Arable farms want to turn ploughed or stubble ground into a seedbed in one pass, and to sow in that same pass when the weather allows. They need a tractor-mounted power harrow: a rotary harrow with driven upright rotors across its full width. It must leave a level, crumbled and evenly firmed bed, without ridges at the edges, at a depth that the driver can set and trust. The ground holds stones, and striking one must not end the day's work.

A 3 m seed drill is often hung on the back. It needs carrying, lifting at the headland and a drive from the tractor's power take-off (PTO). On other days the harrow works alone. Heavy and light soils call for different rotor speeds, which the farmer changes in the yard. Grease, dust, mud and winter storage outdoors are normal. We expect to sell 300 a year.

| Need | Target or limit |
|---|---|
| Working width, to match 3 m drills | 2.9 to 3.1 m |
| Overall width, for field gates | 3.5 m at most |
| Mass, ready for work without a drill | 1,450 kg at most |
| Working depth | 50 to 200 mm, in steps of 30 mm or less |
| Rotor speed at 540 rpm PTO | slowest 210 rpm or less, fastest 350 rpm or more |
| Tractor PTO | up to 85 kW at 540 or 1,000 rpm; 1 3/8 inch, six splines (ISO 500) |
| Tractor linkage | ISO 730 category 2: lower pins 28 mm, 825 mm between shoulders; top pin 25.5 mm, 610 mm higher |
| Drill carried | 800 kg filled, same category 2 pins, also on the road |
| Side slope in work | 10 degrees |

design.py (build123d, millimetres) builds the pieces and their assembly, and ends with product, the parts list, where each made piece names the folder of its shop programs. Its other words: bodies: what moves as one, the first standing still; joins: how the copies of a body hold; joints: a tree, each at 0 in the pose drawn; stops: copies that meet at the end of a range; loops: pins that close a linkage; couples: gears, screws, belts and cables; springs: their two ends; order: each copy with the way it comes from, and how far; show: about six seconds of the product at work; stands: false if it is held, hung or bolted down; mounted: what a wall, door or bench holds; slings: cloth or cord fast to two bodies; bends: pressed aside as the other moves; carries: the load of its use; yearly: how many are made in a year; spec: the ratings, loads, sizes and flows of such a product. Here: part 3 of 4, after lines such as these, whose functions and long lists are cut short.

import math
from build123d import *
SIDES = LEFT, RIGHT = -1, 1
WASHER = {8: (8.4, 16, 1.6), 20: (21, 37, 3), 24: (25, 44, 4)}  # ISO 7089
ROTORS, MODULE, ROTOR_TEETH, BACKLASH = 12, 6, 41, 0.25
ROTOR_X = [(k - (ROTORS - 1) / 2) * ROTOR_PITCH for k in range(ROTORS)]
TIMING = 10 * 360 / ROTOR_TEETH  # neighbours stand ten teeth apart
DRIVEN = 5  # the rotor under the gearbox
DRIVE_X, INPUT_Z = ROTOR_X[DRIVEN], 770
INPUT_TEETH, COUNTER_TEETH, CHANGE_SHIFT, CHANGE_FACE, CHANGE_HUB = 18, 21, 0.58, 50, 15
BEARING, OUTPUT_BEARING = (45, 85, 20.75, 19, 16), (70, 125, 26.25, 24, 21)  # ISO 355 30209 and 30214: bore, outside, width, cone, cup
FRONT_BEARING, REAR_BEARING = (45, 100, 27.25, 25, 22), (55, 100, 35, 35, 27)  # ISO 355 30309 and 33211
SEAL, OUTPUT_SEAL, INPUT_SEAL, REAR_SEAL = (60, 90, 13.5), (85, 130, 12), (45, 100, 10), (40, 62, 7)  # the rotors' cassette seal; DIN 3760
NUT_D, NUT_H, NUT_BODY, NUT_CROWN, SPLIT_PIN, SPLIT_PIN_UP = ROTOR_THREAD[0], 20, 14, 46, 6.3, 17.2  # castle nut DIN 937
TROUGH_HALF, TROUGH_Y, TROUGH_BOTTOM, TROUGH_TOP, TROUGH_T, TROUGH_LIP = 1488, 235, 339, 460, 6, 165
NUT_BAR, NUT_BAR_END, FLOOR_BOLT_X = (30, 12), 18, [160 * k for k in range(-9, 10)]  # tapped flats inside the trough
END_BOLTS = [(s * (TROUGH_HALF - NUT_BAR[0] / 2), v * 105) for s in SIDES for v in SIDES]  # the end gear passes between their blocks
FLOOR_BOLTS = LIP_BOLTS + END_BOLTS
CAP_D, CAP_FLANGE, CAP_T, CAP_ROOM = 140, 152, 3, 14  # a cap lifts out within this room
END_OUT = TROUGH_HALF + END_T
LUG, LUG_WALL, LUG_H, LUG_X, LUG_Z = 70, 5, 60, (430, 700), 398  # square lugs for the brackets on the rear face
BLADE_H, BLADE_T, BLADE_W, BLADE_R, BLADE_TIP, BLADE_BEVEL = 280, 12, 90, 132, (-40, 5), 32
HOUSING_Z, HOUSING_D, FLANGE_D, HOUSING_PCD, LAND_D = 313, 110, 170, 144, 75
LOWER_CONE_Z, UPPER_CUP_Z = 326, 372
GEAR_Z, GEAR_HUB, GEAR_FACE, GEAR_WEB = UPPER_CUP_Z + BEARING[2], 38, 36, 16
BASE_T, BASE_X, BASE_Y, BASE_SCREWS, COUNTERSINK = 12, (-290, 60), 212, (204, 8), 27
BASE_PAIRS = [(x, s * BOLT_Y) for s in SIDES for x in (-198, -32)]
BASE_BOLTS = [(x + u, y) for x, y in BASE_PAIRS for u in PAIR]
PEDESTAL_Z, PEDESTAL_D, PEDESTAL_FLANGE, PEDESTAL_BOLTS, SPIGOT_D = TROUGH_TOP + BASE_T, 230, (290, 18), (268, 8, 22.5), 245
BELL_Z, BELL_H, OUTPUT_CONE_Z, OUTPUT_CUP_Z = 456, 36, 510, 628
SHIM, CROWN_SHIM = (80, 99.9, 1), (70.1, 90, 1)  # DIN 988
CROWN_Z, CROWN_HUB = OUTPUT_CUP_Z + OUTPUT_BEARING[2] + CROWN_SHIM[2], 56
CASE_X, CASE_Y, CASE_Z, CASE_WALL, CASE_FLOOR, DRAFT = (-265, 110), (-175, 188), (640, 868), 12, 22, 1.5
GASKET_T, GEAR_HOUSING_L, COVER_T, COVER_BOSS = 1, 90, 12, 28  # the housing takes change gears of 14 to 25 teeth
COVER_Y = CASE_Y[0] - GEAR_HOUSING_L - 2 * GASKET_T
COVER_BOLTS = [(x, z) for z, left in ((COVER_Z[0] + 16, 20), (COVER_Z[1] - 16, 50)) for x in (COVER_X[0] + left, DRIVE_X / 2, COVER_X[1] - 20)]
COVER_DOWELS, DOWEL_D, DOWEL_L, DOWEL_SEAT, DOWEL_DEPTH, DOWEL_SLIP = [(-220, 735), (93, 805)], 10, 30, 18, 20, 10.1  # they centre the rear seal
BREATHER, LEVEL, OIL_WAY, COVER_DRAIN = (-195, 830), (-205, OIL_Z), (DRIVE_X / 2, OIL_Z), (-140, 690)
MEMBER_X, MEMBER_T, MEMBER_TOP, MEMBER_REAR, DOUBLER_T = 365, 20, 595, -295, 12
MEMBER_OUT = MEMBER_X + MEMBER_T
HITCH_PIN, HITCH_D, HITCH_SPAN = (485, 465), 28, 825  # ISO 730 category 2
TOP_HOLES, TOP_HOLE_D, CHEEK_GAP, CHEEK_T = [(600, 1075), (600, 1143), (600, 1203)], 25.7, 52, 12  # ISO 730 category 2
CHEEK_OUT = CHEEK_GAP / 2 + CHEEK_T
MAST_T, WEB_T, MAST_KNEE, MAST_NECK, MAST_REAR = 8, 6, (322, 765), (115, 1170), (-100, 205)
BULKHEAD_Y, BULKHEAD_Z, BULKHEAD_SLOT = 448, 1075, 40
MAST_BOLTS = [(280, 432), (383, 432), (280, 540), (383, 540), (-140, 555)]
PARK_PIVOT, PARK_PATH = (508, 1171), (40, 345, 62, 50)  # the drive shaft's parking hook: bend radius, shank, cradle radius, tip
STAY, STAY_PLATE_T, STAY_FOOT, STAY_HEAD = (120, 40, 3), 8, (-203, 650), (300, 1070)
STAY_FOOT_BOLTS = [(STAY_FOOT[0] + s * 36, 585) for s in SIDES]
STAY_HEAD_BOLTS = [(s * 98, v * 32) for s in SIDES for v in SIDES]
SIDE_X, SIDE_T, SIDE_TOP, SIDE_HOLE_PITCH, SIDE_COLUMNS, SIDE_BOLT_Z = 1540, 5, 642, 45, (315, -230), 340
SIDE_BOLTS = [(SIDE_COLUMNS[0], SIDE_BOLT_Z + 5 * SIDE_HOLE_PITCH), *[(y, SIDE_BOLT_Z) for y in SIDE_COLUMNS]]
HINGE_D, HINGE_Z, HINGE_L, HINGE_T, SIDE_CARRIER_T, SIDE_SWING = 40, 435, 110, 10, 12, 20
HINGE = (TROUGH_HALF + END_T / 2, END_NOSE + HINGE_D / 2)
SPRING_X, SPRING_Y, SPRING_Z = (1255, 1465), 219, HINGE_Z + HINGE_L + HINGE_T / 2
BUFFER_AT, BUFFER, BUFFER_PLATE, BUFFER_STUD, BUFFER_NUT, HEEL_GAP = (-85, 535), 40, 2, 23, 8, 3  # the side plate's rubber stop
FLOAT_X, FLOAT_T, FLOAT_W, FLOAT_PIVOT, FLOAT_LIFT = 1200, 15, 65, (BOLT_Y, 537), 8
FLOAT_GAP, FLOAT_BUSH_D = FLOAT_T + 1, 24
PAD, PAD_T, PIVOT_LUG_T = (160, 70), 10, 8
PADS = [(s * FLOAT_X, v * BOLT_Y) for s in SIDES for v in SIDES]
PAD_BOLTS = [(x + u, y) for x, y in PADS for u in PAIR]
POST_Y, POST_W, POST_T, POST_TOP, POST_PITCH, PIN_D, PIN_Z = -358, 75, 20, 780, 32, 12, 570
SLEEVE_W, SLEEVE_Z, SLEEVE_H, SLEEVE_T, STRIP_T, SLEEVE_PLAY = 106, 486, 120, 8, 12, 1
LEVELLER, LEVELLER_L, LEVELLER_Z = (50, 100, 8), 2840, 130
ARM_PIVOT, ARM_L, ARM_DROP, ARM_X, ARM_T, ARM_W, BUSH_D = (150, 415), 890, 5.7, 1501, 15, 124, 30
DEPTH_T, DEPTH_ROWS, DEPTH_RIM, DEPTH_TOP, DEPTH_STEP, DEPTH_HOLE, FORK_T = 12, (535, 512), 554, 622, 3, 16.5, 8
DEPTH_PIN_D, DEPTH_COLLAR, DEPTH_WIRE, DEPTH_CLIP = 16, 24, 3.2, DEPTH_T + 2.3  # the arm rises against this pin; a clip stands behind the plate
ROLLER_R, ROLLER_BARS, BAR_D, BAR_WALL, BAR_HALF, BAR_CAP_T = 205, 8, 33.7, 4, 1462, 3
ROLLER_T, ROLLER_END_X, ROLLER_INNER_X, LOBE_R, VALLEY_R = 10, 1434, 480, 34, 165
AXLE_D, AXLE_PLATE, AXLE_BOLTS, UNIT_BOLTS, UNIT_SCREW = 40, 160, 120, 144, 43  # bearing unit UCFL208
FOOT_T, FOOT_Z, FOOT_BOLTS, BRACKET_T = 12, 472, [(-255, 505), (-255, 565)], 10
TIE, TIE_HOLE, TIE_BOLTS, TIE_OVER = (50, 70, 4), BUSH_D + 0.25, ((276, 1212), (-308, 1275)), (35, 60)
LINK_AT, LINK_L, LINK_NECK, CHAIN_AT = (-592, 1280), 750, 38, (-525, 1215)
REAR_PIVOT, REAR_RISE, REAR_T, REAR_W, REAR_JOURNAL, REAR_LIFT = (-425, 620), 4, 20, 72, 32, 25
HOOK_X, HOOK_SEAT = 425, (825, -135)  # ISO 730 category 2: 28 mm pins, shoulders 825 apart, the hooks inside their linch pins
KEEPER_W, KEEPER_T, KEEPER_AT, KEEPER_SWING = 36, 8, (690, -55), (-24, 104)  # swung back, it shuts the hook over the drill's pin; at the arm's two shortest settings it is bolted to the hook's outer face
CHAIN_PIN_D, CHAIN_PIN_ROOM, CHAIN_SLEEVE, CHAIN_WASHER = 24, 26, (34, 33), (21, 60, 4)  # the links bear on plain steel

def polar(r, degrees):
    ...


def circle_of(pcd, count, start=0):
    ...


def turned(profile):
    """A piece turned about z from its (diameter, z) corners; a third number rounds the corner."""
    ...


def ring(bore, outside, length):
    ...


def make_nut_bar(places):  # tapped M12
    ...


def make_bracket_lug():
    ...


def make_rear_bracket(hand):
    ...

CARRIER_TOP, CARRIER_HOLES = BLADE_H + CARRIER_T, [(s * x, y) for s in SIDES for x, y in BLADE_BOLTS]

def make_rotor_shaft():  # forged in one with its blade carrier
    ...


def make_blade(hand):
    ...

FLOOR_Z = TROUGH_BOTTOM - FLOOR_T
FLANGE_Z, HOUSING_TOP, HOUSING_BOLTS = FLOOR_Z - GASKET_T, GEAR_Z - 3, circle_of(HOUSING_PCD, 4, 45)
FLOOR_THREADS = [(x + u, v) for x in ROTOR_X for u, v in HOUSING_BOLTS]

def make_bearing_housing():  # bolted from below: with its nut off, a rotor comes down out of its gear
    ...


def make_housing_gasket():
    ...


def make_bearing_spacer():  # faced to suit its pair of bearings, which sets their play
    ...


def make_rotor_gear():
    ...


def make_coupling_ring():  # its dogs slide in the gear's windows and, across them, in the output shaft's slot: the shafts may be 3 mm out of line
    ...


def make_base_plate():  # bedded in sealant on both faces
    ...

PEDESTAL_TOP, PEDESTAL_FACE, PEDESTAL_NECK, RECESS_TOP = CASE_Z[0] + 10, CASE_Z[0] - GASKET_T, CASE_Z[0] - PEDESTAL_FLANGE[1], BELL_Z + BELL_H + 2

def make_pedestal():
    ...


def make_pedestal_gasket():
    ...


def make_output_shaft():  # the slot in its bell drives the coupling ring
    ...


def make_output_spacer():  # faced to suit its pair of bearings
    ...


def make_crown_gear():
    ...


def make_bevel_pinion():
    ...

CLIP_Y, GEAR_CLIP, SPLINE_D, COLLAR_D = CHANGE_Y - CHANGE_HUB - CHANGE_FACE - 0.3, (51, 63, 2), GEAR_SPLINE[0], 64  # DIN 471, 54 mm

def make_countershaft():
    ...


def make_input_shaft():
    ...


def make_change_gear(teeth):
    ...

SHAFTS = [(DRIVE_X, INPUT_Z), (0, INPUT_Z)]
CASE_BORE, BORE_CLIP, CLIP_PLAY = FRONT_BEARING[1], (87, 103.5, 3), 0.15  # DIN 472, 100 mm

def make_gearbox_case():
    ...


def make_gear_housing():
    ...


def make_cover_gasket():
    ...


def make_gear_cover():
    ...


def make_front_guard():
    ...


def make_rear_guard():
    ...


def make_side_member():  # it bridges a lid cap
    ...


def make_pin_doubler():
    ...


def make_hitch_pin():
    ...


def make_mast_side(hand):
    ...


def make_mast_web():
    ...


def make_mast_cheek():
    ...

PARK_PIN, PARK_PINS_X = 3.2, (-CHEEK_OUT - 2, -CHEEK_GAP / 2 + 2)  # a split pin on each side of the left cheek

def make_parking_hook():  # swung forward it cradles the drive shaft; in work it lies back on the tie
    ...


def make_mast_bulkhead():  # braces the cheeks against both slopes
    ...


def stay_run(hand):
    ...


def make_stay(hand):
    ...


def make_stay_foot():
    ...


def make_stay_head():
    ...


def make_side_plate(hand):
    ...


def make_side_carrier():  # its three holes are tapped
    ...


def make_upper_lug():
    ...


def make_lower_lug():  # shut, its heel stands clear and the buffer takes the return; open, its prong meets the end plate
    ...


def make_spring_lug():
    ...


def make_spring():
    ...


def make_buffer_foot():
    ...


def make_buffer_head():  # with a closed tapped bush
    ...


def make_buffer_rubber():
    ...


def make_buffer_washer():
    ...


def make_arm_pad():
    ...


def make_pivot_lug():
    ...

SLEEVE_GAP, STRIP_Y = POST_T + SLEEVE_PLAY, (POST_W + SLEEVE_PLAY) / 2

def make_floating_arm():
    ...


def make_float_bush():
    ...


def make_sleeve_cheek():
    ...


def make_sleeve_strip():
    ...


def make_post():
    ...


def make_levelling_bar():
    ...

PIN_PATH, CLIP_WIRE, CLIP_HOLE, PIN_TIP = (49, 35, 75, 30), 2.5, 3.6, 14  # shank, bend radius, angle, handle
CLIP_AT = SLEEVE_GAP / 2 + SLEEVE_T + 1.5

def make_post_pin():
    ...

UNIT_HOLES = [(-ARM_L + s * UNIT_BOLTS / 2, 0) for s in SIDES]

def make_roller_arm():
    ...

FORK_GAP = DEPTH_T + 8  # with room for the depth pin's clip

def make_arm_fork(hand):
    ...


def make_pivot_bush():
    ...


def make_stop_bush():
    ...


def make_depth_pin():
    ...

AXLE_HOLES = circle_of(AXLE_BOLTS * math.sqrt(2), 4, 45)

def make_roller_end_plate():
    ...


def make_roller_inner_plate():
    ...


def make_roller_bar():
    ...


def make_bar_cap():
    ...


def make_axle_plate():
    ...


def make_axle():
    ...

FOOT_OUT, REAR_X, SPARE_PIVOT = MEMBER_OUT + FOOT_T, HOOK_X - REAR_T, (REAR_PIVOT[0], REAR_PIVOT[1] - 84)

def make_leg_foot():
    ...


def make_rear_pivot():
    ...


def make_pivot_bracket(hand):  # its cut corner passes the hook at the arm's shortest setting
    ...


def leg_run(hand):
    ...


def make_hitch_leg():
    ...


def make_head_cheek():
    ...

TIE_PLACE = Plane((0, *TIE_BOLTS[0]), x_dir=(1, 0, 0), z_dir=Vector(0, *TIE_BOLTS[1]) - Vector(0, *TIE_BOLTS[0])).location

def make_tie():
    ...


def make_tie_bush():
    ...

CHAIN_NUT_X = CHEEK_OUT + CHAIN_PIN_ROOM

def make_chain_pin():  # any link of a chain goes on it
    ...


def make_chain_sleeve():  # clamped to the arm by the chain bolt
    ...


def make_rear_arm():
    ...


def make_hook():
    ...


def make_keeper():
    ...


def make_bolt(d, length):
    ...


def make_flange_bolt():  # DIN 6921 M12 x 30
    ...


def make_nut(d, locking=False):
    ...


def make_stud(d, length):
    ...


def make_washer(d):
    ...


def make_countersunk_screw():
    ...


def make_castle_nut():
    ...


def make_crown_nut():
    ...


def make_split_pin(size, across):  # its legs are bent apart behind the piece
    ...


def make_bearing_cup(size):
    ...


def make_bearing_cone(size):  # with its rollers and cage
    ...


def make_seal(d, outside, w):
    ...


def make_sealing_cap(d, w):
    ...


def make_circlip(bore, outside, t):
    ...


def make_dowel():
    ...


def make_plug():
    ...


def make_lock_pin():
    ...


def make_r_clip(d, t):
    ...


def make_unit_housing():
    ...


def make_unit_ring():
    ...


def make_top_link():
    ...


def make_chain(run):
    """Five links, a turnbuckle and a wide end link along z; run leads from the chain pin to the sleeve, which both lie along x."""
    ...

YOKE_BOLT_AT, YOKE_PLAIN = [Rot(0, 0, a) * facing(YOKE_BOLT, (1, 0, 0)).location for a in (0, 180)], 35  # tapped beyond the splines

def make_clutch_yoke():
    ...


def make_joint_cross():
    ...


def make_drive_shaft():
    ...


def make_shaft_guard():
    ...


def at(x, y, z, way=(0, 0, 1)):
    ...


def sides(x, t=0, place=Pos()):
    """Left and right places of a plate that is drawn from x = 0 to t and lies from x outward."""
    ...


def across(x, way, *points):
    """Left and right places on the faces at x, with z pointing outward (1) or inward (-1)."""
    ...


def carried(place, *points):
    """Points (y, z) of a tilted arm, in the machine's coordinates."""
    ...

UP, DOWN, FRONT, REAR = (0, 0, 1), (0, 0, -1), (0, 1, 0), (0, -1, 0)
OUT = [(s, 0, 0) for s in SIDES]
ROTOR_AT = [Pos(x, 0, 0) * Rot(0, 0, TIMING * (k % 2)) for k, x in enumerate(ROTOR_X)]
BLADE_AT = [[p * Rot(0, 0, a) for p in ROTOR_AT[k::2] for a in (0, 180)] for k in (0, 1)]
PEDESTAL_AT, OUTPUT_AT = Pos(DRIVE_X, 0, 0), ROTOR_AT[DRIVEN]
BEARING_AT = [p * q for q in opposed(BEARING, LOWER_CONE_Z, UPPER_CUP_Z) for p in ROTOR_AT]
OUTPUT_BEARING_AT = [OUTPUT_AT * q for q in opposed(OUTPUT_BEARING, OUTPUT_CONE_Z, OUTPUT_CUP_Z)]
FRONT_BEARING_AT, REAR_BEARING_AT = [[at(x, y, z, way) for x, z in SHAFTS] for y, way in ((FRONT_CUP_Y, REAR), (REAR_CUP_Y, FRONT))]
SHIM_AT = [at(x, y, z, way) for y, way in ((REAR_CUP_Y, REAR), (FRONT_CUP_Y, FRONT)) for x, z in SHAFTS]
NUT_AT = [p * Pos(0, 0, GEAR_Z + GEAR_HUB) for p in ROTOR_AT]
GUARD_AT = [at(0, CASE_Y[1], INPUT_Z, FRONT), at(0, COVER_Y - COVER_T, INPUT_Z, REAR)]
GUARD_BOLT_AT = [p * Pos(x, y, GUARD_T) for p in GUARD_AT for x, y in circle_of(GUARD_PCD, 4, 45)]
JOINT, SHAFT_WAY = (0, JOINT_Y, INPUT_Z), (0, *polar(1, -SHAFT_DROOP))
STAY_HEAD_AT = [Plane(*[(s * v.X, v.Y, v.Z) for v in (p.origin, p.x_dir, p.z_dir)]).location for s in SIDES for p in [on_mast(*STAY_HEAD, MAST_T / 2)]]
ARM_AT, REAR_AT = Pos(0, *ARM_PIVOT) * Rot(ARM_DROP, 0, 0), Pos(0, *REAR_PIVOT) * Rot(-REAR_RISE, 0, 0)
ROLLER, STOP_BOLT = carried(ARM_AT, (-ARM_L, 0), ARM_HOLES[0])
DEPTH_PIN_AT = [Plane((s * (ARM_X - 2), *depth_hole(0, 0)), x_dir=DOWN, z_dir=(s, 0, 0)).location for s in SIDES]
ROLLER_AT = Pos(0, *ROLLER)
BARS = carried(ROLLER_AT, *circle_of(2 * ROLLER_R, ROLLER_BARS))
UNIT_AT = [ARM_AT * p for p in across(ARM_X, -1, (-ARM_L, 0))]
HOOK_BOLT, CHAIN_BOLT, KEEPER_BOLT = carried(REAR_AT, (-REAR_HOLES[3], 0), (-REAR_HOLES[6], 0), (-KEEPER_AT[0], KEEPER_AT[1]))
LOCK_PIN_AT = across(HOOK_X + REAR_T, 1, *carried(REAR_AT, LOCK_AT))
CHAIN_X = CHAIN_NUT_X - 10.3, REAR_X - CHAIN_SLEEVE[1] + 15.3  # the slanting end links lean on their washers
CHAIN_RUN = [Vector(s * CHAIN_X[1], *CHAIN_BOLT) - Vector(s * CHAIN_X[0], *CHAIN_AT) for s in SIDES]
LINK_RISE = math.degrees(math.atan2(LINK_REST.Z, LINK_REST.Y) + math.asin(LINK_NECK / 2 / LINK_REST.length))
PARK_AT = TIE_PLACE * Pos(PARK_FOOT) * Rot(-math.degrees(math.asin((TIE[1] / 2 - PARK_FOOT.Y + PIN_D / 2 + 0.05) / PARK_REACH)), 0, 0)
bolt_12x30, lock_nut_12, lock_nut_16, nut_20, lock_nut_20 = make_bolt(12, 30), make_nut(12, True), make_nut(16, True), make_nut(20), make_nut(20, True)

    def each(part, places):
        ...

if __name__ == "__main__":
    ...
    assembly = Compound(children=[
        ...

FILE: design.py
        *each(make_nut_bar([0]), [Pos(*p, TROUGH_BOTTOM + NUT_BAR[1] / 2) * Rot(0, 0, 90) for p in END_BOLTS]),  # End nut block
        *each(make_flange_bolt(), [at(*p, FLOOR_Z, DOWN) for p in FLOOR_BOLTS]),  # Floor bolt with thread lock
        *each(make_bracket_lug(), [Pos(s * x, -TROUGH_Y - LUG / 2, LUG_Z) for s in SIDES for x in LUG_X]),  # Bracket lug
        make_rear_bracket(LEFT),  # Rear bracket left-1
        make_rear_bracket(RIGHT),  # Rear bracket right-1
        *each(make_bolt(16, 40), [at(s * x, -TROUGH_Y - LUG - FORK_T, LUG_Z, REAR) for s in SIDES for x in LUG_X]),  # Bracket bolt
        *each(lock_nut_16, [at(s * x, -TROUGH_Y - LUG + LUG_WALL, LUG_Z, FRONT) for s in SIDES for x in LUG_X]),  # Bracket nut

        *each(make_bearing_housing(), [Pos(x, 0, 0) for x in ROTOR_X]),  # Bearing housing

        *each(make_housing_gasket(), [Pos(x, 0, FLANGE_Z) for x in ROTOR_X]),  # Housing gasket
        *each(bolt_12x30, [at(*p, HOUSING_Z, DOWN) for p in FLOOR_THREADS]),  # Housing bolt with thread lock
        *each(make_bearing_cup(BEARING), BEARING_AT),  # Bearing cup
        *each(make_bearing_cone(BEARING), BEARING_AT),  # Bearing cone
        *each(make_seal(*SEAL), [p * Pos(0, 0, LOWER_CONE_Z - 2 - SEAL[2]) for p in ROTOR_AT]),  # Shaft seal
        *each(make_rotor_shaft(), ROTOR_AT),  # Rotor shaft
        *each(make_bearing_spacer(), [p * Pos(0, 0, LOWER_CONE_Z + BEARING[3]) for p in ROTOR_AT]),  # Bearing spacer
        *each(make_rotor_gear(), [p * Pos(0, 0, GEAR_Z) for p in ROTOR_AT]),  # Rotor gear
        *each(make_castle_nut(), NUT_AT),  # Castle nut

        *each(make_split_pin(SPLIT_PIN, NUT_CROWN), [p * Pos(0, 0, SPLIT_PIN_UP) for p in NUT_AT]),  # Split pin
        *each(make_blade(RIGHT), BLADE_AT[0]),  # Blade right
        *each(make_blade(LEFT), BLADE_AT[1]),  # Blade left
        *each(make_bolt(16, 30), [p * at(x, y, BLADE_H - BLADE_T, DOWN) for p in ROTOR_AT for x, y in CARRIER_HOLES]),  # Blade bolt with thread lock

        Pos(0, 0, TROUGH_TOP) * make_base_plate(),  # Base plate-1
        *each(make_flange_bolt(), [Pos(*p, PEDESTAL_Z) for p in BASE_BOLTS]),  # Base bolt with thread lock
        *each(make_countersunk_screw(), [PEDESTAL_AT * at(*p, TROUGH_TOP, DOWN) for p in circle_of(*BASE_SCREWS)]),  # Pedestal screw with thread lock
        PEDESTAL_AT * make_pedestal(),  # Pedestal-1
        Pos(DRIVE_X, 0, PEDESTAL_FACE) * make_pedestal_gasket(),  # Pedestal gasket-1
        *each(make_bolt(12, 40), [PEDESTAL_AT * at(*p, PEDESTAL_NECK, DOWN) for p in circle_of(*PEDESTAL_BOLTS)]),  # Case bolt with thread lock
        OUTPUT_AT * Pos(0, 0, GEAR_Z + GEAR_HUB) * make_coupling_ring(),  # Coupling ring-1
        OUTPUT_AT * make_output_shaft(),  # Output shaft-1
        *each(make_bearing_cup(OUTPUT_BEARING), OUTPUT_BEARING_AT),  # Output bearing cup
        *each(make_bearing_cone(OUTPUT_BEARING), OUTPUT_BEARING_AT),  # Output bearing cone
        OUTPUT_AT * Pos(0, 0, OUTPUT_CONE_Z - 2 - OUTPUT_SEAL[2]) * make_seal(*OUTPUT_SEAL),  # Output seal-1
        OUTPUT_AT * Pos(0, 0, OUTPUT_CONE_Z + OUTPUT_BEARING[3]) * make_output_spacer(),  # Output spacer-1
        OUTPUT_AT * Pos(0, 0, CROWN_Z - CROWN_SHIM[2]) * turned(ring(*CROWN_SHIM)),  # Crown shim-1
        OUTPUT_AT * Pos(0, 0, INPUT_Z) * make_crown_gear(),  # Crown gear-1
        OUTPUT_AT * Pos(0, 0, CROWN_Z + CROWN_HUB) * make_crown_nut(),  # Crown nut-1
        make_gearbox_case(),  # Gearbox case-1
        at(DRIVE_X, 0, INPUT_Z, REAR) * make_bevel_pinion(),  # Bevel pinion-1
        at(DRIVE_X, 0, INPUT_Z, FRONT) * make_countershaft(),  # Countershaft-1
        at(0, 0, INPUT_Z, FRONT) * make_input_shaft(),  # Input shaft-1
        *each(make_bearing_cup(FRONT_BEARING), FRONT_BEARING_AT),  # Front bearing cup
        *each(make_bearing_cone(FRONT_BEARING), FRONT_BEARING_AT),  # Front bearing cone
        *each(make_bearing_cup(REAR_BEARING), REAR_BEARING_AT),  # Rear bearing cup
        *each(make_bearing_cone(REAR_BEARING), REAR_BEARING_AT),  # Rear bearing cone
        *each(turned(ring(*SHIM)), SHIM_AT),  # Shim
        *each(make_circlip(*BORE_CLIP), [p * Pos(0, 0, SHIM[2]) for p in SHIM_AT]),  # Bore circlip
        at(0, CASE_Y[1], INPUT_Z, REAR) * make_seal(*INPUT_SEAL),  # Input seal-1
        at(DRIVE_X, CASE_Y[1], INPUT_Z, FRONT) * make_sealing_cap(CASE_BORE, 10),  # Countershaft cap-1
        at(DRIVE_X, CLIP_Y, INPUT_Z, FRONT) * Rot(0, 0, 180) * make_change_gear(COUNTER_TEETH),  # Counter gear-1
        at(0, CLIP_Y, INPUT_Z, FRONT) * make_change_gear(INPUT_TEETH),  # Input gear-1
        *each(make_circlip(*GEAR_CLIP), [at(x, CLIP_Y, z, REAR) for x, z in SHAFTS]),  # Gear circlip
        *each(make_cover_gasket(), [Pos(0, y, 0) for y in (CASE_Y[0], COVER_Y + GASKET_T)]),  # Cover gasket
        Pos(0, CASE_Y[0] - GASKET_T, 0) * make_gear_housing(),  # Gear housing-1
        Pos(0, COVER_Y, 0) * make_gear_cover(),  # Gear cover-1
        at(0, COVER_Y - COVER_T + 1, INPUT_Z, FRONT) * make_seal(*REAR_SEAL),  # Rear seal-1
        *each(make_dowel(), [at(x, y + DOWEL_SEAT, z, REAR) for y in (CASE_Y[0], COVER_Y + GASKET_T) for x, z in COVER_DOWELS]),  # Cover dowel
        *each(make_bolt(12, 130), [at(x, COVER_Y - COVER_T, z, REAR) for x, z in COVER_BOLTS]),  # Cover bolt
        at(BREATHER[0], CASE_Y[1], BREATHER[1], FRONT) * make_plug(),  # Breather plug-1
        at(LEVEL[0], CASE_Y[1], LEVEL[1], FRONT) * make_plug(),  # Level plug-1
        GUARD_AT[0] * make_front_guard(),  # Front guard-1
        GUARD_AT[1] * make_rear_guard(),  # Rear guard-1
        *each(make_washer(8), GUARD_BOLT_AT),  # Guard washer
        *each(make_bolt(8, 16), [p * Pos(0, 0, WASHER[8][2]) for p in GUARD_BOLT_AT]),  # Guard bolt with thread lock
        at(*JOINT, FRONT) * make_clutch_yoke(),  # Clutch yoke-1
        *each(make_bolt(12, 60), [at(*JOINT, FRONT) * p for p in YOKE_BOLT_AT]),  # Yoke bolt with thread lock
        at(*JOINT, SHAFT_WAY) * make_joint_cross(),  # Joint cross-1
        at(*JOINT, SHAFT_WAY) * make_drive_shaft(),  # Drive shaft-1
        at(*JOINT, SHAFT_WAY) * make_shaft_guard(),  # Shaft guard-1

        *each(make_side_member(), sides(MEMBER_X, MEMBER_T)),  # Side member
        *each(make_pin_doubler(), sides(MEMBER_OUT, DOUBLER_T, Pos(0, *HITCH_PIN))),  # Pin doubler
        *each(make_hitch_pin(), across(MEMBER_OUT + DOUBLER_T, 1, HITCH_PIN)),  # Hitch pin
        *each(make_washer(24), across(MEMBER_X, -1, HITCH_PIN)),  # Hitch pin washer
        *each(make_nut(24, True), across(MEMBER_X - WASHER[24][2], -1, HITCH_PIN)),  # Hitch pin nut
        make_mast_side(LEFT),  # Mast side left-1
        make_mast_side(RIGHT),  # Mast side right-1
        make_mast_web(),  # Mast web-1
        Pos(0, BULKHEAD_Y, 0) * make_mast_bulkhead(),  # Mast bulkhead-1
        *each(make_mast_cheek(), sides(CHEEK_GAP / 2, CHEEK_T)),  # Mast cheek
        PARK_AT * make_parking_hook(),  # Parking hook-1
        *each(make_split_pin(PARK_PIN, PIN_D), [PARK_AT * Pos(x, 0, 0) * Rot(0, 90, 0) for x in PARK_PINS_X]),  # Parking split pin
        *each(make_bolt(16, 55), across(MEMBER_OUT, 1, *MAST_BOLTS)),  # Mast bolt
        *each(lock_nut_16, across(MEMBER_X - MAST_T, -1, *MAST_BOLTS)),  # Mast nut
        stay_run(LEFT)[0] * make_stay(LEFT),  # Stay left-1
        stay_run(RIGHT)[0] * make_stay(RIGHT),  # Stay right-1
        *each(make_stay_foot(), sides(END_OUT, STAY_PLATE_T)),  # Stay foot
        *each(make_stay_head(), STAY_HEAD_AT),  # Stay head
        *each(make_bolt(16, 40), across(END_OUT + STAY_PLATE_T, 1, *STAY_FOOT_BOLTS)),  # Stay foot bolt
        *each(lock_nut_16, across(TROUGH_HALF, -1, *STAY_FOOT_BOLTS)),  # Stay foot nut
        *each(make_bolt(12, 35), [p * Pos(*b, STAY_PLATE_T) for p in STAY_HEAD_AT for b in STAY_HEAD_BOLTS]),  # Stay head bolt
        *each(lock_nut_12, [p * at(*b, -MAST_T, DOWN) for p in STAY_HEAD_AT for b in STAY_HEAD_BOLTS]),  # Stay head nut

        make_side_plate(LEFT),  # Side plate left-1
        make_side_plate(RIGHT),  # Side plate right-1
        *each(make_side_carrier(), sides(SIDE_X - SIDE_CARRIER_T, SIDE_CARRIER_T)),  # Side carrier
        *each(make_upper_lug(), [Pos(0, 0, SPRING_Z) * Rot(0, a, 0) * Pos(0, 0, -HINGE_T / 2) for a in (180, 0)]),  # Upper lug
        *each(make_lower_lug(), [Pos(0, 0, HINGE_Z - 1 - HINGE_T / 2) * Rot(0, a, 0) * Pos(0, 0, -HINGE_T / 2) for a in (180, 0)]),  # Lower lug
        *each(make_bolt(12, 20), across(SIDE_X + SIDE_T, 1, *SIDE_BOLTS)),  # Side bolt with thread lock
        *each(make_bolt(20, 160), [Pos(s * HINGE[0], HINGE[1], SPRING_Z + HINGE_T / 2) for s in SIDES]),  # Hinge bolt
        *each(lock_nut_20, [at(s * HINGE[0], HINGE[1], HINGE_Z - 1 - HINGE_T, DOWN) for s in SIDES]),  # Hinge nut
        *each(make_spring_lug(), [Pos(0, SPRING_Y, 0) * Rot(0, 0, a) for a in (180, 0)]),  # Spring lug
        *each(make_spring(), across(SPRING_X[0], 1, (SPRING_Y, SPRING_Z))),  # Spring
        *each(make_buffer_washer(), across(END_OUT, 1, BUFFER_AT)),  # Buffer washer
        *each(make_buffer_foot(), across(SIDE_X - BUFFER, 1, BUFFER_AT)),  # Buffer foot
        *each(make_buffer_rubber(), across(SIDE_X - BUFFER, 1, BUFFER_AT)),  # Buffer rubber
        *each(make_buffer_head(), across(SIDE_X - BUFFER, 1, BUFFER_AT)),  # Buffer head
        *each(make_nut(8, True), across(TROUGH_HALF, -1, BUFFER_AT)),  # Buffer nut

        *each(make_arm_pad(), [Pos(*p, TROUGH_TOP) for p in PADS]),  # Arm pad
        *each(bolt_12x30, [Pos(*p, TROUGH_TOP + PAD_T) for p in PAD_BOLTS]),  # Pad bolt with thread lock
        *each(make_pivot_lug(), [Pos(s * FLOAT_X, 0, 0) * p for s in SIDES for p in sides(FLOAT_GAP / 2, PIVOT_LUG_T)]),  # Pivot lug
        *each(make_bolt(16, 55), across(FLOAT_X + FLOAT_GAP / 2 + PIVOT_LUG_T, 1, FLOAT_PIVOT)),  # Float bolt
        *each(lock_nut_16, across(FLOAT_X - FLOAT_GAP / 2 - PIVOT_LUG_T, -1, FLOAT_PIVOT)),  # Float nut
        *each(make_floating_arm(), sides(FLOAT_X)),  # Floating arm
        *each(make_float_bush(), across(FLOAT_X - FLOAT_GAP / 2, 1, FLOAT_PIVOT)),  # Float bush
        *each(make_sleeve_strip(), [Pos(s * FLOAT_X, POST_Y - v * (STRIP_Y + STRIP_T / 2), SLEEVE_Z) for s in SIDES for v in SIDES]),  # Sleeve strip
        *each(make_sleeve_cheek(), [Pos(s * FLOAT_X, POST_Y, 0) * p for s in SIDES for p in sides(SLEEVE_GAP / 2, SLEEVE_T)]),  # Sleeve cheek
        *each(make_post(), sides(FLOAT_X, 0, Pos(0, POST_Y, 0))),  # Post
        Pos(0, POST_Y - POST_W / 2 - LEVELLER[2], LEVELLER_Z) * make_levelling_bar(),  # Levelling bar-1
        *each(make_post_pin(), sides(FLOAT_X, 0, Pos(0, POST_Y, PIN_Z))),  # Post pin
        *each(make_r_clip(PIN_D, CLIP_WIRE), sides(FLOAT_X, 0, Pos(CLIP_AT, POST_Y, PIN_Z) * Rot(0, 90, 0))),  # R-clip

        *each(make_roller_arm(), sides(ARM_X, ARM_T, ARM_AT)),  # Roller arm
        Pos(-ARM_X, 0, 0) * ARM_AT * make_arm_fork(LEFT),  # Arm fork left-1
        Pos(ARM_X, 0, 0) * ARM_AT * make_arm_fork(RIGHT),  # Arm fork right-1
        *each(make_pivot_bush(), across(ARM_X, 1, ARM_PIVOT)),  # Pivot bush
        *each(make_washer(20), across(ARM_X + ARM_T + 1, 1, ARM_PIVOT)),  # Pivot washer
        *each(make_bolt(20, 40), across(ARM_X + ARM_T + 1 + WASHER[20][2], 1, ARM_PIVOT)),  # Pivot bolt with thread lock
        *each(make_depth_pin(), DEPTH_PIN_AT),  # Depth pin
        *each(make_r_clip(DEPTH_PIN_D, DEPTH_WIRE), [p * Pos(0, 0, -DEPTH_CLIP) for p in DEPTH_PIN_AT]),  # Depth clip
        *each(make_stop_bush(), across(ARM_X, -1, STOP_BOLT)),  # Stop bush
        *each(make_bolt(16, 65), across(ARM_X - FORK_GAP - FORK_T, -1, STOP_BOLT)),  # Stop bolt
        *each(lock_nut_16, across(ARM_X + ARM_T, 1, STOP_BOLT)),  # Stop nut
        *each(make_unit_housing(), UNIT_AT),  # Roller bearing housing
        *each(make_unit_ring(), UNIT_AT),  # Roller bearing ring
        *each(make_stud(8, 6), [p * at(AXLE_D / 2 + 6, 0, UNIT_SCREW, OUT[1]) for p in UNIT_AT]),  # Bearing set screw
        *each(make_bolt(14, 50), across(ARM_X + ARM_T, 1, *carried(ARM_AT, *UNIT_HOLES))),  # Bearing bolt
        *each(make_nut(14, True), across(ARM_X - 15, -1, *carried(ARM_AT, *UNIT_HOLES))),  # Bearing nut

        *each(make_roller_end_plate(), sides(ROLLER_END_X, ROLLER_T, ROLLER_AT)),  # Roller end plate
        *each(make_roller_inner_plate(), sides(ROLLER_INNER_X, ROLLER_T, ROLLER_AT)),  # Roller inner plate
        *each(make_roller_bar(), [at(-BAR_HALF, *p, OUT[1]) for p in BARS]),  # Roller bar
        *each(make_bar_cap(), across(BAR_HALF, 1, *BARS)),  # Bar cap
        *each(make_axle_plate(), sides(ROLLER_END_X - ROLLER_T, ROLLER_T, ROLLER_AT)),  # Axle plate
        *each(make_axle(), across(ROLLER_END_X, 1, ROLLER)),  # Axle
        *each(make_bolt(12, 40), across(ROLLER_END_X + ROLLER_T, 1, *carried(ROLLER_AT, *AXLE_HOLES))),  # Axle bolt
        *each(lock_nut_12, across(ROLLER_END_X - ROLLER_T, -1, *carried(ROLLER_AT, *AXLE_HOLES))),  # Axle nut

        *each(make_leg_foot(), sides(MEMBER_OUT, FOOT_T)),  # Leg foot
        *each(make_hitch_leg(), [leg_run(s)[0] for s in SIDES]),  # Hitch leg
        *each(make_head_cheek(), sides(CHEEK_GAP / 2, CHEEK_T)),  # Head cheek
        *each(make_rear_pivot(), across(FOOT_OUT, 1, REAR_PIVOT)),  # Rear pivot
        make_pivot_bracket(LEFT),  # Pivot bracket left-1
        make_pivot_bracket(RIGHT),  # Pivot bracket right-1
        *each(make_bolt(16, 65), across(FOOT_OUT + BRACKET_T, 1, *FOOT_BOLTS)),  # Foot bolt
        *each(lock_nut_16, across(MEMBER_X, -1, *FOOT_BOLTS)),  # Foot nut
        *each(make_bolt(20, 35), across(HOOK_X + 1 + BRACKET_T, 1, REAR_PIVOT)),  # Rear pivot bolt with thread lock
        TIE_PLACE * make_tie(),  # Tie-1
        *each(make_tie_bush(), [at(-CHEEK_GAP / 2, *p, OUT[1]) for p in TIE_BOLTS]),  # Tie bush
        *each(make_bolt(20, 110), [at(-CHEEK_OUT, *p, OUT[0]) for p in TIE_BOLTS]),  # Tie bolt
        *each(lock_nut_20, [at(CHEEK_OUT, *p, OUT[1]) for p in TIE_BOLTS]),  # Tie nut
        at(0, *LINK_AT, (0, *polar(1, LINK_RISE))) * make_top_link(),  # Top link-1
        at(-CHEEK_OUT, *LINK_AT, OUT[0]) * make_bolt(24, 110),  # Link bolt-1
        at(CHEEK_OUT, *LINK_AT, OUT[1]) * make_nut(24, True),  # Link nut-1
        *each(make_rear_arm(), sides(REAR_X, REAR_T, REAR_AT)),  # Rear arm
        *each(make_hook(), sides(HOOK_X, REAR_T, REAR_AT)),  # Hook
        *each(make_keeper(), [REAR_AT * Pos(s * HOOK_X, -KEEPER_AT[0], KEEPER_AT[1]) * Rot(0, 0, 90 - 90 * s) for s in SIDES]),  # Keeper
        *each(make_bolt(16, 50), across(HOOK_X + REAR_T, 1, KEEPER_BOLT)),  # Keeper bolt
        *each(lock_nut_16, across(HOOK_X - KEEPER_T, -1, KEEPER_BOLT)),  # Keeper nut
        *each(make_bolt(20, 60), across(HOOK_X + REAR_T, 1, HOOK_BOLT)),  # Hook bolt
        *each(nut_20, across(REAR_X, -1, HOOK_BOLT)),  # Hook nut with thread lock
        *each(make_lock_pin(), LOCK_PIN_AT),  # Keeper pin
        *each(make_bolt(20, 110), across(HOOK_X + REAR_T, 1, CHAIN_BOLT)),  # Chain bolt
        *each(make_chain_sleeve(), across(REAR_X, -1, CHAIN_BOLT)),  # Chain sleeve
        *each(turned(ring(*CHAIN_WASHER)), across(REAR_X - CHAIN_SLEEVE[1], -1, CHAIN_BOLT)),  # Chain washer
        *each(lock_nut_20, across(REAR_X - CHAIN_SLEEVE[1] - CHAIN_WASHER[2], -1, CHAIN_BOLT)),  # Chain nut
        at(0, *CHAIN_AT, OUT[1]) * make_chain_pin(),  # Chain pin-1
        *each(make_washer(20), across(CHAIN_NUT_X, 1, CHAIN_AT)),  # Chain pin washer
        *each(lock_nut_20, across(CHAIN_NUT_X + WASHER[20][2], 1, CHAIN_AT)),  # Chain pin nut
        *each(make_chain(CHAIN_RUN[1]), [Plane((s * CHAIN_X[0], *CHAIN_AT), x_dir=run.cross(Vector(1, 0, 0)), z_dir=run).location for s, run in zip(SIDES, CHAIN_RUN)]),  # Chain
    ])


def copies(name, count=2, k=0):
    """The names in the k-th set of so many copies."""
    return [f"{name}-{k * count + i + 1}" for i in range(count)]


def side(k, *names):
    """The copies on the left (0) or right (1); a name may come with its count a side."""
    hand = ("left", "right")[k]
    return [c for n in names for c in (copies(*n, k) if isinstance(n, tuple) else [f"{n[:-1]}{hand}-1"] if n[-1] == "*" else copies(n, 1, k))]


def both(*names):
    return side(0, *names) + side(1, *names)


def put(names, way=None, travel=None):
    names = [names] if isinstance(names, str) else names
    return {"put": names, "from": way, "travel": travel} if way else {"put": names}


def mirrored(way, travel, *names):
    """A step for each side: the pieces come from outside (1) or inside (-1)."""
    return [put(side(k, n), (way * SIDES[k], 0, 0), travel) for n in names for k in (0, 1)]


def group(name, steps, way, travel):
    return [{"group": name, "steps": steps}, put("@" + name, way, travel)]


def joined(kind, firsts, seconds):
    """Joins in pairs; a single copy is joined to all the others."""
    return [[a, b, kind] for a, b in zip(firsts * len(seconds) if len(firsts) == 1 else firsts, seconds)]


def bearing(k, name="Bearing"):
    return [f"{name} cup-{k + 1}", f"{name} cone-{k + 1}"]


N = ROTORS
HOUSINGS, SPINDLES = copies("Bearing housing", N), copies("Rotor shaft", N)
NUT_BARS = copies("Lid nut bar", len(BASE_PAIRS + PADS)) + copies("Floor nut bar")
BRIDGED_CAPS = ["Lid cap-5", "Lid cap-7"]  # under the side members
SHAFT_UNIT = ["Clutch yoke-1", "Joint cross-1", "Drive shaft-1", "Shaft guard-1"]
OUTPUT = ["Coupling ring-1", "Output shaft-1", *copies("Output bearing cone"), "Output spacer-1", "Crown shim-1", "Crown gear-1", "Crown nut-1"]


def rotor(k):
    return [*[f"{n}-{k + 1}" for n in ("Rotor shaft", "Bearing cone", "Bearing spacer", "Rotor gear", "Castle nut", "Split pin")], f"Bearing cone-{k + 1 + N}",
            *copies(("Blade right", "Blade left")[k % 2], 2, k // 2), *copies("Blade bolt with thread lock", 4, k), *OUTPUT * (k == DRIVEN)]


def spindle_steps(count, name, seal, shaft, spacer):
    lower, upper = [[c for k in range(count) for c in bearing(first + k, name)] for first in (0, count)]
    return [put(lower, DOWN, 80), put(copies(seal, count), DOWN, 60), put(copies(shaft, count), DOWN, 300), put(copies(spacer, count), UP, 260), put(upper, UP, 110)]


WELDS = [("Trough-1", "End plate"), ("End plate", "Depth plate"), ("End plate", "Pivot boss"), ("End plate", "Hinge tube"), ("Trough-1", "Side member"), ("Side member", "Pin doubler"),
         ("Side member", "Front bar"), ("End plate", "Front bar"), ("Trough-1", ("Bracket lug", 2)), ("End plate", ("End nut block", 2)),
         ("Mast web-1", "Mast side *"), ("Mast side *", "Mast cheek"),
         ("Mast bulkhead-1", "Mast side *"), ("Mast bulkhead-1", "Mast cheek"), ("Stay *", "Stay foot"), ("Stay *", "Stay head"),
         ("Side carrier", "Upper lug"), ("Side carrier", "Lower lug"), ("Levelling bar-1", "Post"), ("Roller arm", "Arm fork *"), ("Axle plate", "Axle"),
         ("Hitch leg", "Leg foot"), ("Hitch leg", "Head cheek"), ("Leg foot", "Rear pivot"), ("Tie-1", "Tie bush")]  # MAG fillet welds
joins = [j for k in (0, 1) for a, b in WELDS for j in joined("weld", [a] if a[-1] == "1" else side(k, a), side(k, b))]
for k in (0, 1):
    strips = side(k, ("Sleeve strip", 2))
    joins += joined("weld", [f"Arm pad-{2 * k + 2}"], side(k, ("Pivot lug", 2), "Spring lug")) + joined("weld", strips[:1], side(k, "Floating arm"))
    joins += [j for strip in strips for j in joined("weld", [strip], side(k, ("Sleeve cheek", 2)))]
    joins += [j for plate in side(k, "Roller end plate", "Roller inner plate") for j in joined("weld", [plate], copies("Roller bar", ROLLER_BARS))]
    joins += joined("weld", copies("Roller bar", ROLLER_BARS), side(k, ("Bar cap", ROLLER_BARS))) + joined("press", HOUSINGS, copies("Bearing cup", N, k))
    joins += joined("press", SPINDLES, copies("Bearing cone", N, k)) + joined("press", ["Pedestal-1", "Output shaft-1"], bearing(k, "Output bearing"))
    shaft = ("Countershaft-1", "Input shaft-1")[k]
    joins += joined("press", [shaft], side(k, "Rear bearing cone", "Front bearing cone")) + joined("snap", [shaft], side(k, "Gear circlip"))
joins += joined("weld", ["Trough-1"], ["Filler neck-1", *NUT_BARS]) + joined("snap", ["Trough-1"], copies("Lid cap", N - 1))
joins += joined("press", HOUSINGS, copies("Shaft seal", N)) + joined("press", ["Pedestal-1", "Gear cover-1"], ["Output seal-1", "Rear seal-1"])
joins += joined("press", ["Gearbox case-1"], ["Input seal-1", "Countershaft cap-1", *copies("Cover dowel")]) + joined("press", ["Gear housing-1"], copies("Cover dowel", 4))
joins += joined("snap", ["Gearbox case-1"], copies("Bore circlip", 4))

order = [
    put("Trough-1"), put(NUT_BARS, OUT[1], 3000), put("Filler neck-1", UP, 30), put(both(("Bracket lug", 2)), REAR, 30), *mirrored(1, 60, "End plate", "Pivot boss"), put(copies("End nut block", 4), DOWN, 30),
    put(both("Depth plate"), REAR, 30), put(both("Hinge tube"), FRONT, 30), put(both("Side member"), UP, 100), *mirrored(1, 30, "Pin doubler"), put(both("Front bar"), UP, 150),
    put("Filler cap-1", UP, 120), *mirrored(1, 80, "Hitch pin"), *mirrored(-1, 50, "Hitch pin washer", "Hitch pin nut"),
    *group("floor", [
        put("Trough floor-1"), put("Drain plug-1", DOWN, 30),
        put(copies("Housing gasket", N), DOWN, 20), put(HOUSINGS, DOWN, 80), put(copies("Housing bolt with thread lock", 4 * N), DOWN, 50),
        *spindle_steps(N, "Bearing", "Shaft seal", "Rotor shaft", "Bearing spacer"),
        put(copies("Rotor gear", N)[::2], UP, 80), put(copies("Rotor gear", N)[1::2], UP, 80), put(copies("Castle nut", N), UP, 30),
        *[put(copies("Split pin", N)[k::2], (*polar(1, TIMING * k), 0), 70) for k in (0, 1)]], DOWN, 140),
    put(copies("Floor bolt with thread lock", len(FLOOR_BOLTS)), DOWN, 40), put("Coupling ring-1", UP, 60),
    *[{"put": [cap], "path": [(0, 0, CAP_ROOM - CAP_T - 1), (s * 100, 0, 0), (0, 0, 200)]} for cap, s in zip(BRIDGED_CAPS, SIDES)],
    put([cap for cap in copies("Lid cap", N - 1) if cap not in BRIDGED_CAPS], UP, 30),
    *group("gearbox", [
        put("Gearbox case-1"), {"put": ["Bevel pinion-1"], "path": [(0, -105, 0), (0, 0, -220)]}, put("Countershaft-1", REAR, 360), put("Input shaft-1", REAR, 480),
        *[step for k, (end, way) in enumerate((("Rear", REAR), ("Front", FRONT))) for step in (
            put(bearing(0, f"{end} bearing") + bearing(1, f"{end} bearing"), way, 350), put(copies("Shim", 2, k), way, 350), put(copies("Bore circlip", 2, k), way, 350))],
        put(["Input seal-1", "Countershaft cap-1"], FRONT, 120),
        *group("output", [
            put("Pedestal-1"), put("Drain plug-2", OUT[1], 40), put("Pedestal gasket-1", UP, 40), *spindle_steps(1, "Output bearing", "Output seal", "Output shaft", "Output spacer"),
            put("Crown shim-1", UP, 90), put("Crown gear-1", UP, 90), put("Crown nut-1", UP, 40)], DOWN, 120),
        put(copies("Case bolt with thread lock", PEDESTAL_BOLTS[1]), DOWN, 50), put("Base plate-1", DOWN, 70), put(copies("Pedestal screw with thread lock", BASE_SCREWS[1]), DOWN, 50),
        put("Counter gear-1", REAR, 100), put("Input gear-1", REAR, 320), put(copies("Gear circlip"), REAR, 250),
        put(copies("Cover dowel"), REAR, 40), put("Cover gasket-1", REAR, 300), put("Gear housing-1", REAR, 300), put(copies("Cover dowel", 2, 1), REAR, 40),
        put("Cover gasket-2", REAR, 200), put("Gear cover-1", REAR, 200), put(copies("Cover bolt", 6), REAR, 160), put("Rear seal-1", REAR, 200), put(["Breather plug-1", "Level plug-1"], FRONT, 30),
        put("Drain plug-3", REAR, 30), put("Front guard-1", FRONT, 200), put("Rear guard-1", REAR, 200),
        *[put(copies(n, 4, k), way, 320) for k, way in enumerate((FRONT, REAR)) for n in ("Guard washer", "Guard bolt with thread lock")]], UP, 60),
    *[{"put": side(k, ("Base bolt with thread lock", 4)), "path": [(0, 0, 35), (0, s * 400, 0)]} for k, s in enumerate(SIDES)],
    *group("mast", [put("Mast web-1"), *mirrored(1, 50, "Mast side *"), put("Mast bulkhead-1", FRONT, 40), put(both("Mast cheek"), UP, 160)], UP, 520),
    *[{"put": side(k, ("Mast bolt", 5)), "path": [(s * 180, 0, 0), (0, 800, 0)]} for k, s in enumerate(SIDES)], *mirrored(-1, 35, ("Mast nut", 5)),
    *[step for k, s in enumerate(SIDES) for out in [tuple(Plane(STAY_HEAD_AT[k]).z_dir)] for step in (
        *group(f"stay {k + 1}", [put(side(k, "Stay *")), put(side(k, "Stay foot"), OUT[k], 30), put(side(k, "Stay head"), OUT[1 - k], 30)], OUT[k], 100),
        put(side(k, ("Stay head bolt", 4)), out, 40), {"put": side(k, ("Stay head nut", 4)), "path": [[-25 * v for v in out], (0, 0, -90)]})],
    *mirrored(1, 50, ("Stay foot bolt", 2)), *mirrored(-1, 30, ("Stay foot nut", 2)),
    put(copies("Blade right", N), DOWN, 30), put(copies("Blade left", N), DOWN, 30), put(copies("Blade bolt with thread lock", 4 * N), DOWN, 40),
    put(both("Rear bracket *"), REAR, 120), put(both(("Bracket bolt", 2)), REAR, 50), {"put": both(("Bracket nut", 2)), "path": [(0, 30, 0), (0, 0, -60)]},
    put(copies("Arm pad", 4)[::2], UP, 30),
    *[step for k in (0, 1) for step in (
        *group(f"arm bracket {k + 1}", [put(f"Arm pad-{2 * k + 2}"), put(side(k, ("Pivot lug", 2)), UP, 30), put(side(k, "Spring lug"), UP, 30)], UP, 50),
        put(side(k, ("Pad bolt with thread lock", 4)), UP, 40),
        *group(f"floating arm {k + 1}", [put(side(k, "Floating arm")), put(f"Sleeve strip-{2 * k + 1}", REAR, 20), put(f"Sleeve cheek-{2 * k + 1}", OUT[0], 20),
                                         put(f"Sleeve strip-{2 * k + 2}", REAR, 20), put(f"Sleeve cheek-{2 * k + 2}", OUT[1], 20), put(side(k, "Float bush"), OUT[k], 30)], UP, 100))],
    *mirrored(1, 60, "Float bolt"), *mirrored(-1, 30, "Float nut"),
    *group("levelling bar", [put("Levelling bar-1"), put(both("Post"), UP, 110)], DOWN, 300), put(both("Post pin"), OUT[0], 70), put(both("R-clip"), UP, 40),
    *group("roller", [
        put("Roller bar-1"), *mirrored(1, 1100, "Roller inner plate"),
        *[step for k in (0, 1) for step in group(f"roller end {k + 1}", [
            put(side(k, "Axle plate")), put(side(k, "Axle"), OUT[k], 40), put(side(k, "Roller end plate"), OUT[k], 80),
            put(side(k, ("Axle bolt", 4)), OUT[k], 50), put(side(k, ("Axle nut", 4)), OUT[1 - k], 30)], OUT[k], 60)],
        put(copies("Roller bar", ROLLER_BARS)[1:], OUT[1], 3000), *mirrored(1, 20, ("Bar cap", ROLLER_BARS)),
        *[step for k in (0, 1) for step in (
            *group(f"roller arm {k + 1}", [put(side(k, "Roller arm")), put(side(k, "Arm fork *"), OUT[1 - k], 30), put(side(k, "Roller bearing housing", "Roller bearing ring"), OUT[1 - k], 30),
                                           put(side(k, ("Bearing bolt", 2)), OUT[k], 60), put(side(k, ("Bearing nut", 2)), OUT[1 - k], 30)], OUT[k], 80),
            put(side(k, "Bearing set screw"), tuple(Plane(UNIT_AT[k]).x_dir), 12))]], REAR, 700),
    *mirrored(1, 60, "Pivot bush", "Pivot washer", "Pivot bolt with thread lock"), put(both("Stop bush"), UP, 60), *mirrored(-1, 70, "Stop bolt"), *mirrored(1, 30, "Stop nut"),
    *mirrored(1, 50, "Depth pin"), put(both("Depth clip"), UP, 45),
    *mirrored(1, 20, "Buffer washer"), *[put(side(k, "Buffer foot", "Buffer rubber", "Buffer head"), OUT[k], 40) for k in (0, 1)], *mirrored(-1, 20, "Buffer nut"),
    *[step for k in (0, 1) for step in group(f"carrier {k + 1}", [put(side(k, "Side carrier")), put(side(k, "Upper lug", "Lower lug"), OUT[1 - k], 30)], FRONT, 700)],
    put(both("Hinge bolt"), UP, 170), put(both("Hinge nut"), DOWN, 40), put(both("Spring"), UP, 50), *mirrored(1, 100, "Side plate *", ("Side bolt with thread lock", 3)),
    *[step for k in (0, 1) for step in (
        *group(f"leg {k + 1}", [put(side(k, "Hitch leg")), put(side(k, "Leg foot"), OUT[k], 30), put(side(k, "Head cheek"), OUT[1 - k], 30), put(side(k, "Rear pivot"), OUT[k], 30)], OUT[k], 80),
        *[put("Chain pin-1", OUT[1], 90)] * (k == 0),
        put(side(k, "Rear arm"), OUT[k], 40), put(side(k, "Pivot bracket *"), OUT[k], 40))],
    *mirrored(1, 70, ("Foot bolt", 2), "Rear pivot bolt with thread lock"), *mirrored(-1, 30, ("Foot nut", 2)),
    *group("tie", [put("Tie-1"), put(copies("Tie bush"), OUT[1], 60)], UP, 120), put(copies("Tie bolt"), OUT[0], 120), put(copies("Tie nut"), OUT[1], 40),
    put("Parking hook-1", OUT[1], 110) | {"turn": {"at": (0, *PARK_PIVOT), "axis": OUT[0], "angle": 75}}, put(copies("Parking split pin"), tuple(-Plane(PARK_AT).z_dir), 30),
    put("Top link-1", UP, 120), put("Link bolt-1", OUT[0], 120), put("Link nut-1", OUT[1], 40),
    *mirrored(1, 130, "Hook", "Hook bolt"), *mirrored(-1, 90, "Hook nut with thread lock", "Chain sleeve"), put(both("Keeper"), UP, 250), *mirrored(1, 60, "Keeper bolt"), *mirrored(-1, 30, "Keeper nut"),
    *mirrored(1, 55, "Keeper pin"), {"put": both("Chain"), "in_place": "threaded"},
    put(both("Chain washer"), DOWN, 80), *mirrored(1, 130, "Chain bolt"), *mirrored(-1, 45, "Chain nut"), *mirrored(1, 40, "Chain pin washer", "Chain pin nut"),
    put(SHAFT_UNIT, FRONT, 320), *[{"put": [f"Yoke bolt with thread lock-{k + 1}"], "path": [(-s * 200, 0, 0), (0, 600, 0)]} for k, s in enumerate(SIDES)]]

PAINT, DARK, BRIGHT, ZINC = "light grey paint", "black paint", "bright steel", "zinc steel"
MADE = [
    ("structural steel S355", PAINT, """Trough, Trough floor, Lid nut bar, Floor nut bar, End nut block, End plate, Depth plate, Pivot boss, Hinge tube, Front bar, Filler neck, Bracket lug, Rear bracket left, Rear bracket right,
     Base plate, Gear cover, Pin doubler, Mast side left, Mast side right, Mast web, Mast bulkhead, Mast cheek, Stay left, Stay right, Stay foot, Stay head, Side plate left, Side plate right,
     Side carrier, Upper lug, Lower lug, Spring lug, Arm pad, Pivot lug, Floating arm, Sleeve strip, Sleeve cheek, Post, Roller arm, Arm fork left, Arm fork right, Roller end plate,
     Roller inner plate, Roller bar, Bar cap, Axle plate, Axle, Leg foot, Hitch leg, Head cheek, Rear pivot, Pivot bracket left, Pivot bracket right, Tie, Tie bush, Keeper"""),
    ("structural steel S355", DARK, "Levelling bar"),
    ("structural steel S690QL", PAINT, "Side member"),
    ("alloy steel 34CrNiMo6", "zinc flake steel", "Hitch pin"),  # tempered; electroplating could make so strong a steel brittle
    ("alloy steel 42CrMo4", DARK, "Blade left, Blade right"),
    ("alloy steel 42CrMo4", PAINT, "Rear arm, Hook"),  # the slanting chains bend them sideways
    ("alloy steel 42CrMo4", BRIGHT, "Rotor shaft, Output shaft, Countershaft, Input shaft"),  # bar and forgings come tempered to 30 HRC
    ("case-hardening steel 16MnCr5", BRIGHT, "Rotor gear, Coupling ring, Crown gear, Bevel pinion, Counter gear, Input gear"),
    ("steel C45", PAINT, "Bearing housing"), ("steel C45", BRIGHT, "Bearing spacer, Output spacer"), ("steel C45", ZINC, "Post pin, Depth pin, Chain pin, Parking hook, Pivot bush, Float bush, Stop bush, Chain sleeve"),
    ("cast iron", PAINT, "Gearbox case, Gear housing, Pedestal"), ("HDPE", "grey plastic", "Front guard, Rear guard"), ("card", "grey card", "Cover gasket, Housing gasket, Pedestal gasket"), ("spring steel", ZINC, "Spring")]
STANDARD = {  # bolts of class 8.8; blade bolts of class 10.9, at 260 N m
    "ISO4017 M8x16": "Guard bolt with thread lock", "ISO4017 M12x20": "Side bolt with thread lock", "ISO4017 M12x30": "Housing bolt with thread lock, Pad bolt with thread lock",
    "ISO4017 M12x35": "Stay head bolt", "ISO4017 M12x40": "Axle bolt, Case bolt with thread lock", "ISO4017 M12x130": "Cover bolt", "ISO4017 M14x50": "Bearing bolt",
    "ISO4017 M16x30": "Blade bolt with thread lock", "ISO4017 M16x40": "Bracket bolt, Stay foot bolt", "ISO4017 M16x50": "Keeper bolt", "ISO4017 M16x55": "Mast bolt, Float bolt",
    "ISO4017 M16x65": "Foot bolt, Stop bolt", "ISO4017 M20x35": "Rear pivot bolt with thread lock", "ISO4017 M20x40": "Pivot bolt with thread lock",
    "ISO4017 M20x60": "Hook bolt", "ISO4017 M20x110": "Tie bolt, Chain bolt", "ISO4017 M20x160": "Hinge bolt", "ISO4017 M24x110": "Link bolt", "ISO10642 M12x35": "Pedestal screw with thread lock",
    "ISO4032 M20": "Hook nut with thread lock", "ISO7040 M8": "Buffer nut", "ISO7040 M12": "Stay head nut, Axle nut", "ISO7040 M14": "Bearing nut",
    "ISO7040 M16": "Bracket nut, Mast nut, Stay foot nut, Float nut, Stop nut, Foot nut, Keeper nut", "ISO7040 M20": "Hinge nut, Tie nut, Chain nut, Chain pin nut",
    "ISO7040 M24": "Hitch pin nut, Link nut", "ISO7089 M8": "Guard washer", "ISO7089 M20": "Pivot washer, Chain pin washer", "ISO7089 M24": "Hitch pin washer", "ISO4026 M8x6": "Bearing set screw"}


def thread(d, pitch, start, end, male=False):
    """A thread between two points, or between two heights on the z axis."""
    start, end = [p if isinstance(p, tuple) else (0, 0, p) for p in (start, end)]
    return {"male": male, "d": d, "pitch": pitch, "from": start, "to": end}

def unit(sold_as, grams, material="mild steel", finish=ZINC, **more):
    return {"bought": sold_as, "material": material, "finish": finish, "grams": grams, **more}


def steel(sold_as, grams):
    return unit(sold_as, grams, "bearing steel 100Cr6", BRIGHT)

def rubber(sold_as, grams, finish="black rubber"):
    return unit(sold_as, grams, "rubber NBR", finish)


MOUNT = "rubber buffer mount 40 x 40 M8, stud 23 mm and tapped hole"
PTO = "guarded PTO drive shaft with friction clutch, 1 3/8 inch six splines, 96 kW"
pieces = {n.strip(): {"folder": n.strip().lower().replace(" ", "_"), "material": material, "finish": finish} for material, finish, names in MADE for n in names.split(",")}
pieces |= {n: {"bought": size, "finish": "zinc flake steel"} for size, names in STANDARD.items() for n in names.split(", ")}
pieces |= {
    **{f"{name} {part}": steel(f"tapered bearing ISO 355 {series}, {size[0]} x {size[1]} x {size[2]}", grams) for name, series, size, *weights in (
        ("Bearing", "3DB", BEARING, 150, 330), ("Output bearing", "3EB", OUTPUT_BEARING, 410, 840), ("Front bearing", "2FB", FRONT_BEARING, 330, 640), ("Rear bearing", "3DE", REAR_BEARING, 380, 780))
       for part, grams in zip(("cup", "cone"), weights)},
    "Roller bearing housing": unit("two-bolt flange bearing, triple-sealed, shaft 40, bolts 144 apart", 1300, "cast iron", PAINT),
    "Roller bearing ring": steel("two-bolt flange bearing, triple-sealed, shaft 40, bolts 144 apart", 300) | {"threads": [thread(8, 1.25, (26, 0, UNIT_SCREW), (20, 0, UNIT_SCREW))]},
    "Shaft seal": rubber("cassette shaft seal 60 x 90 x 13.5, nbr", 150), "Output seal": rubber("rotary shaft seal 85 x 130 x 12, type AS, nbr", 170),
    "Input seal": rubber("rotary shaft seal 45 x 100 x 10, type AS, nbr", 110), "Rear seal": rubber("rotary shaft seal 40 x 62 x 7, type AS, nbr", 25),
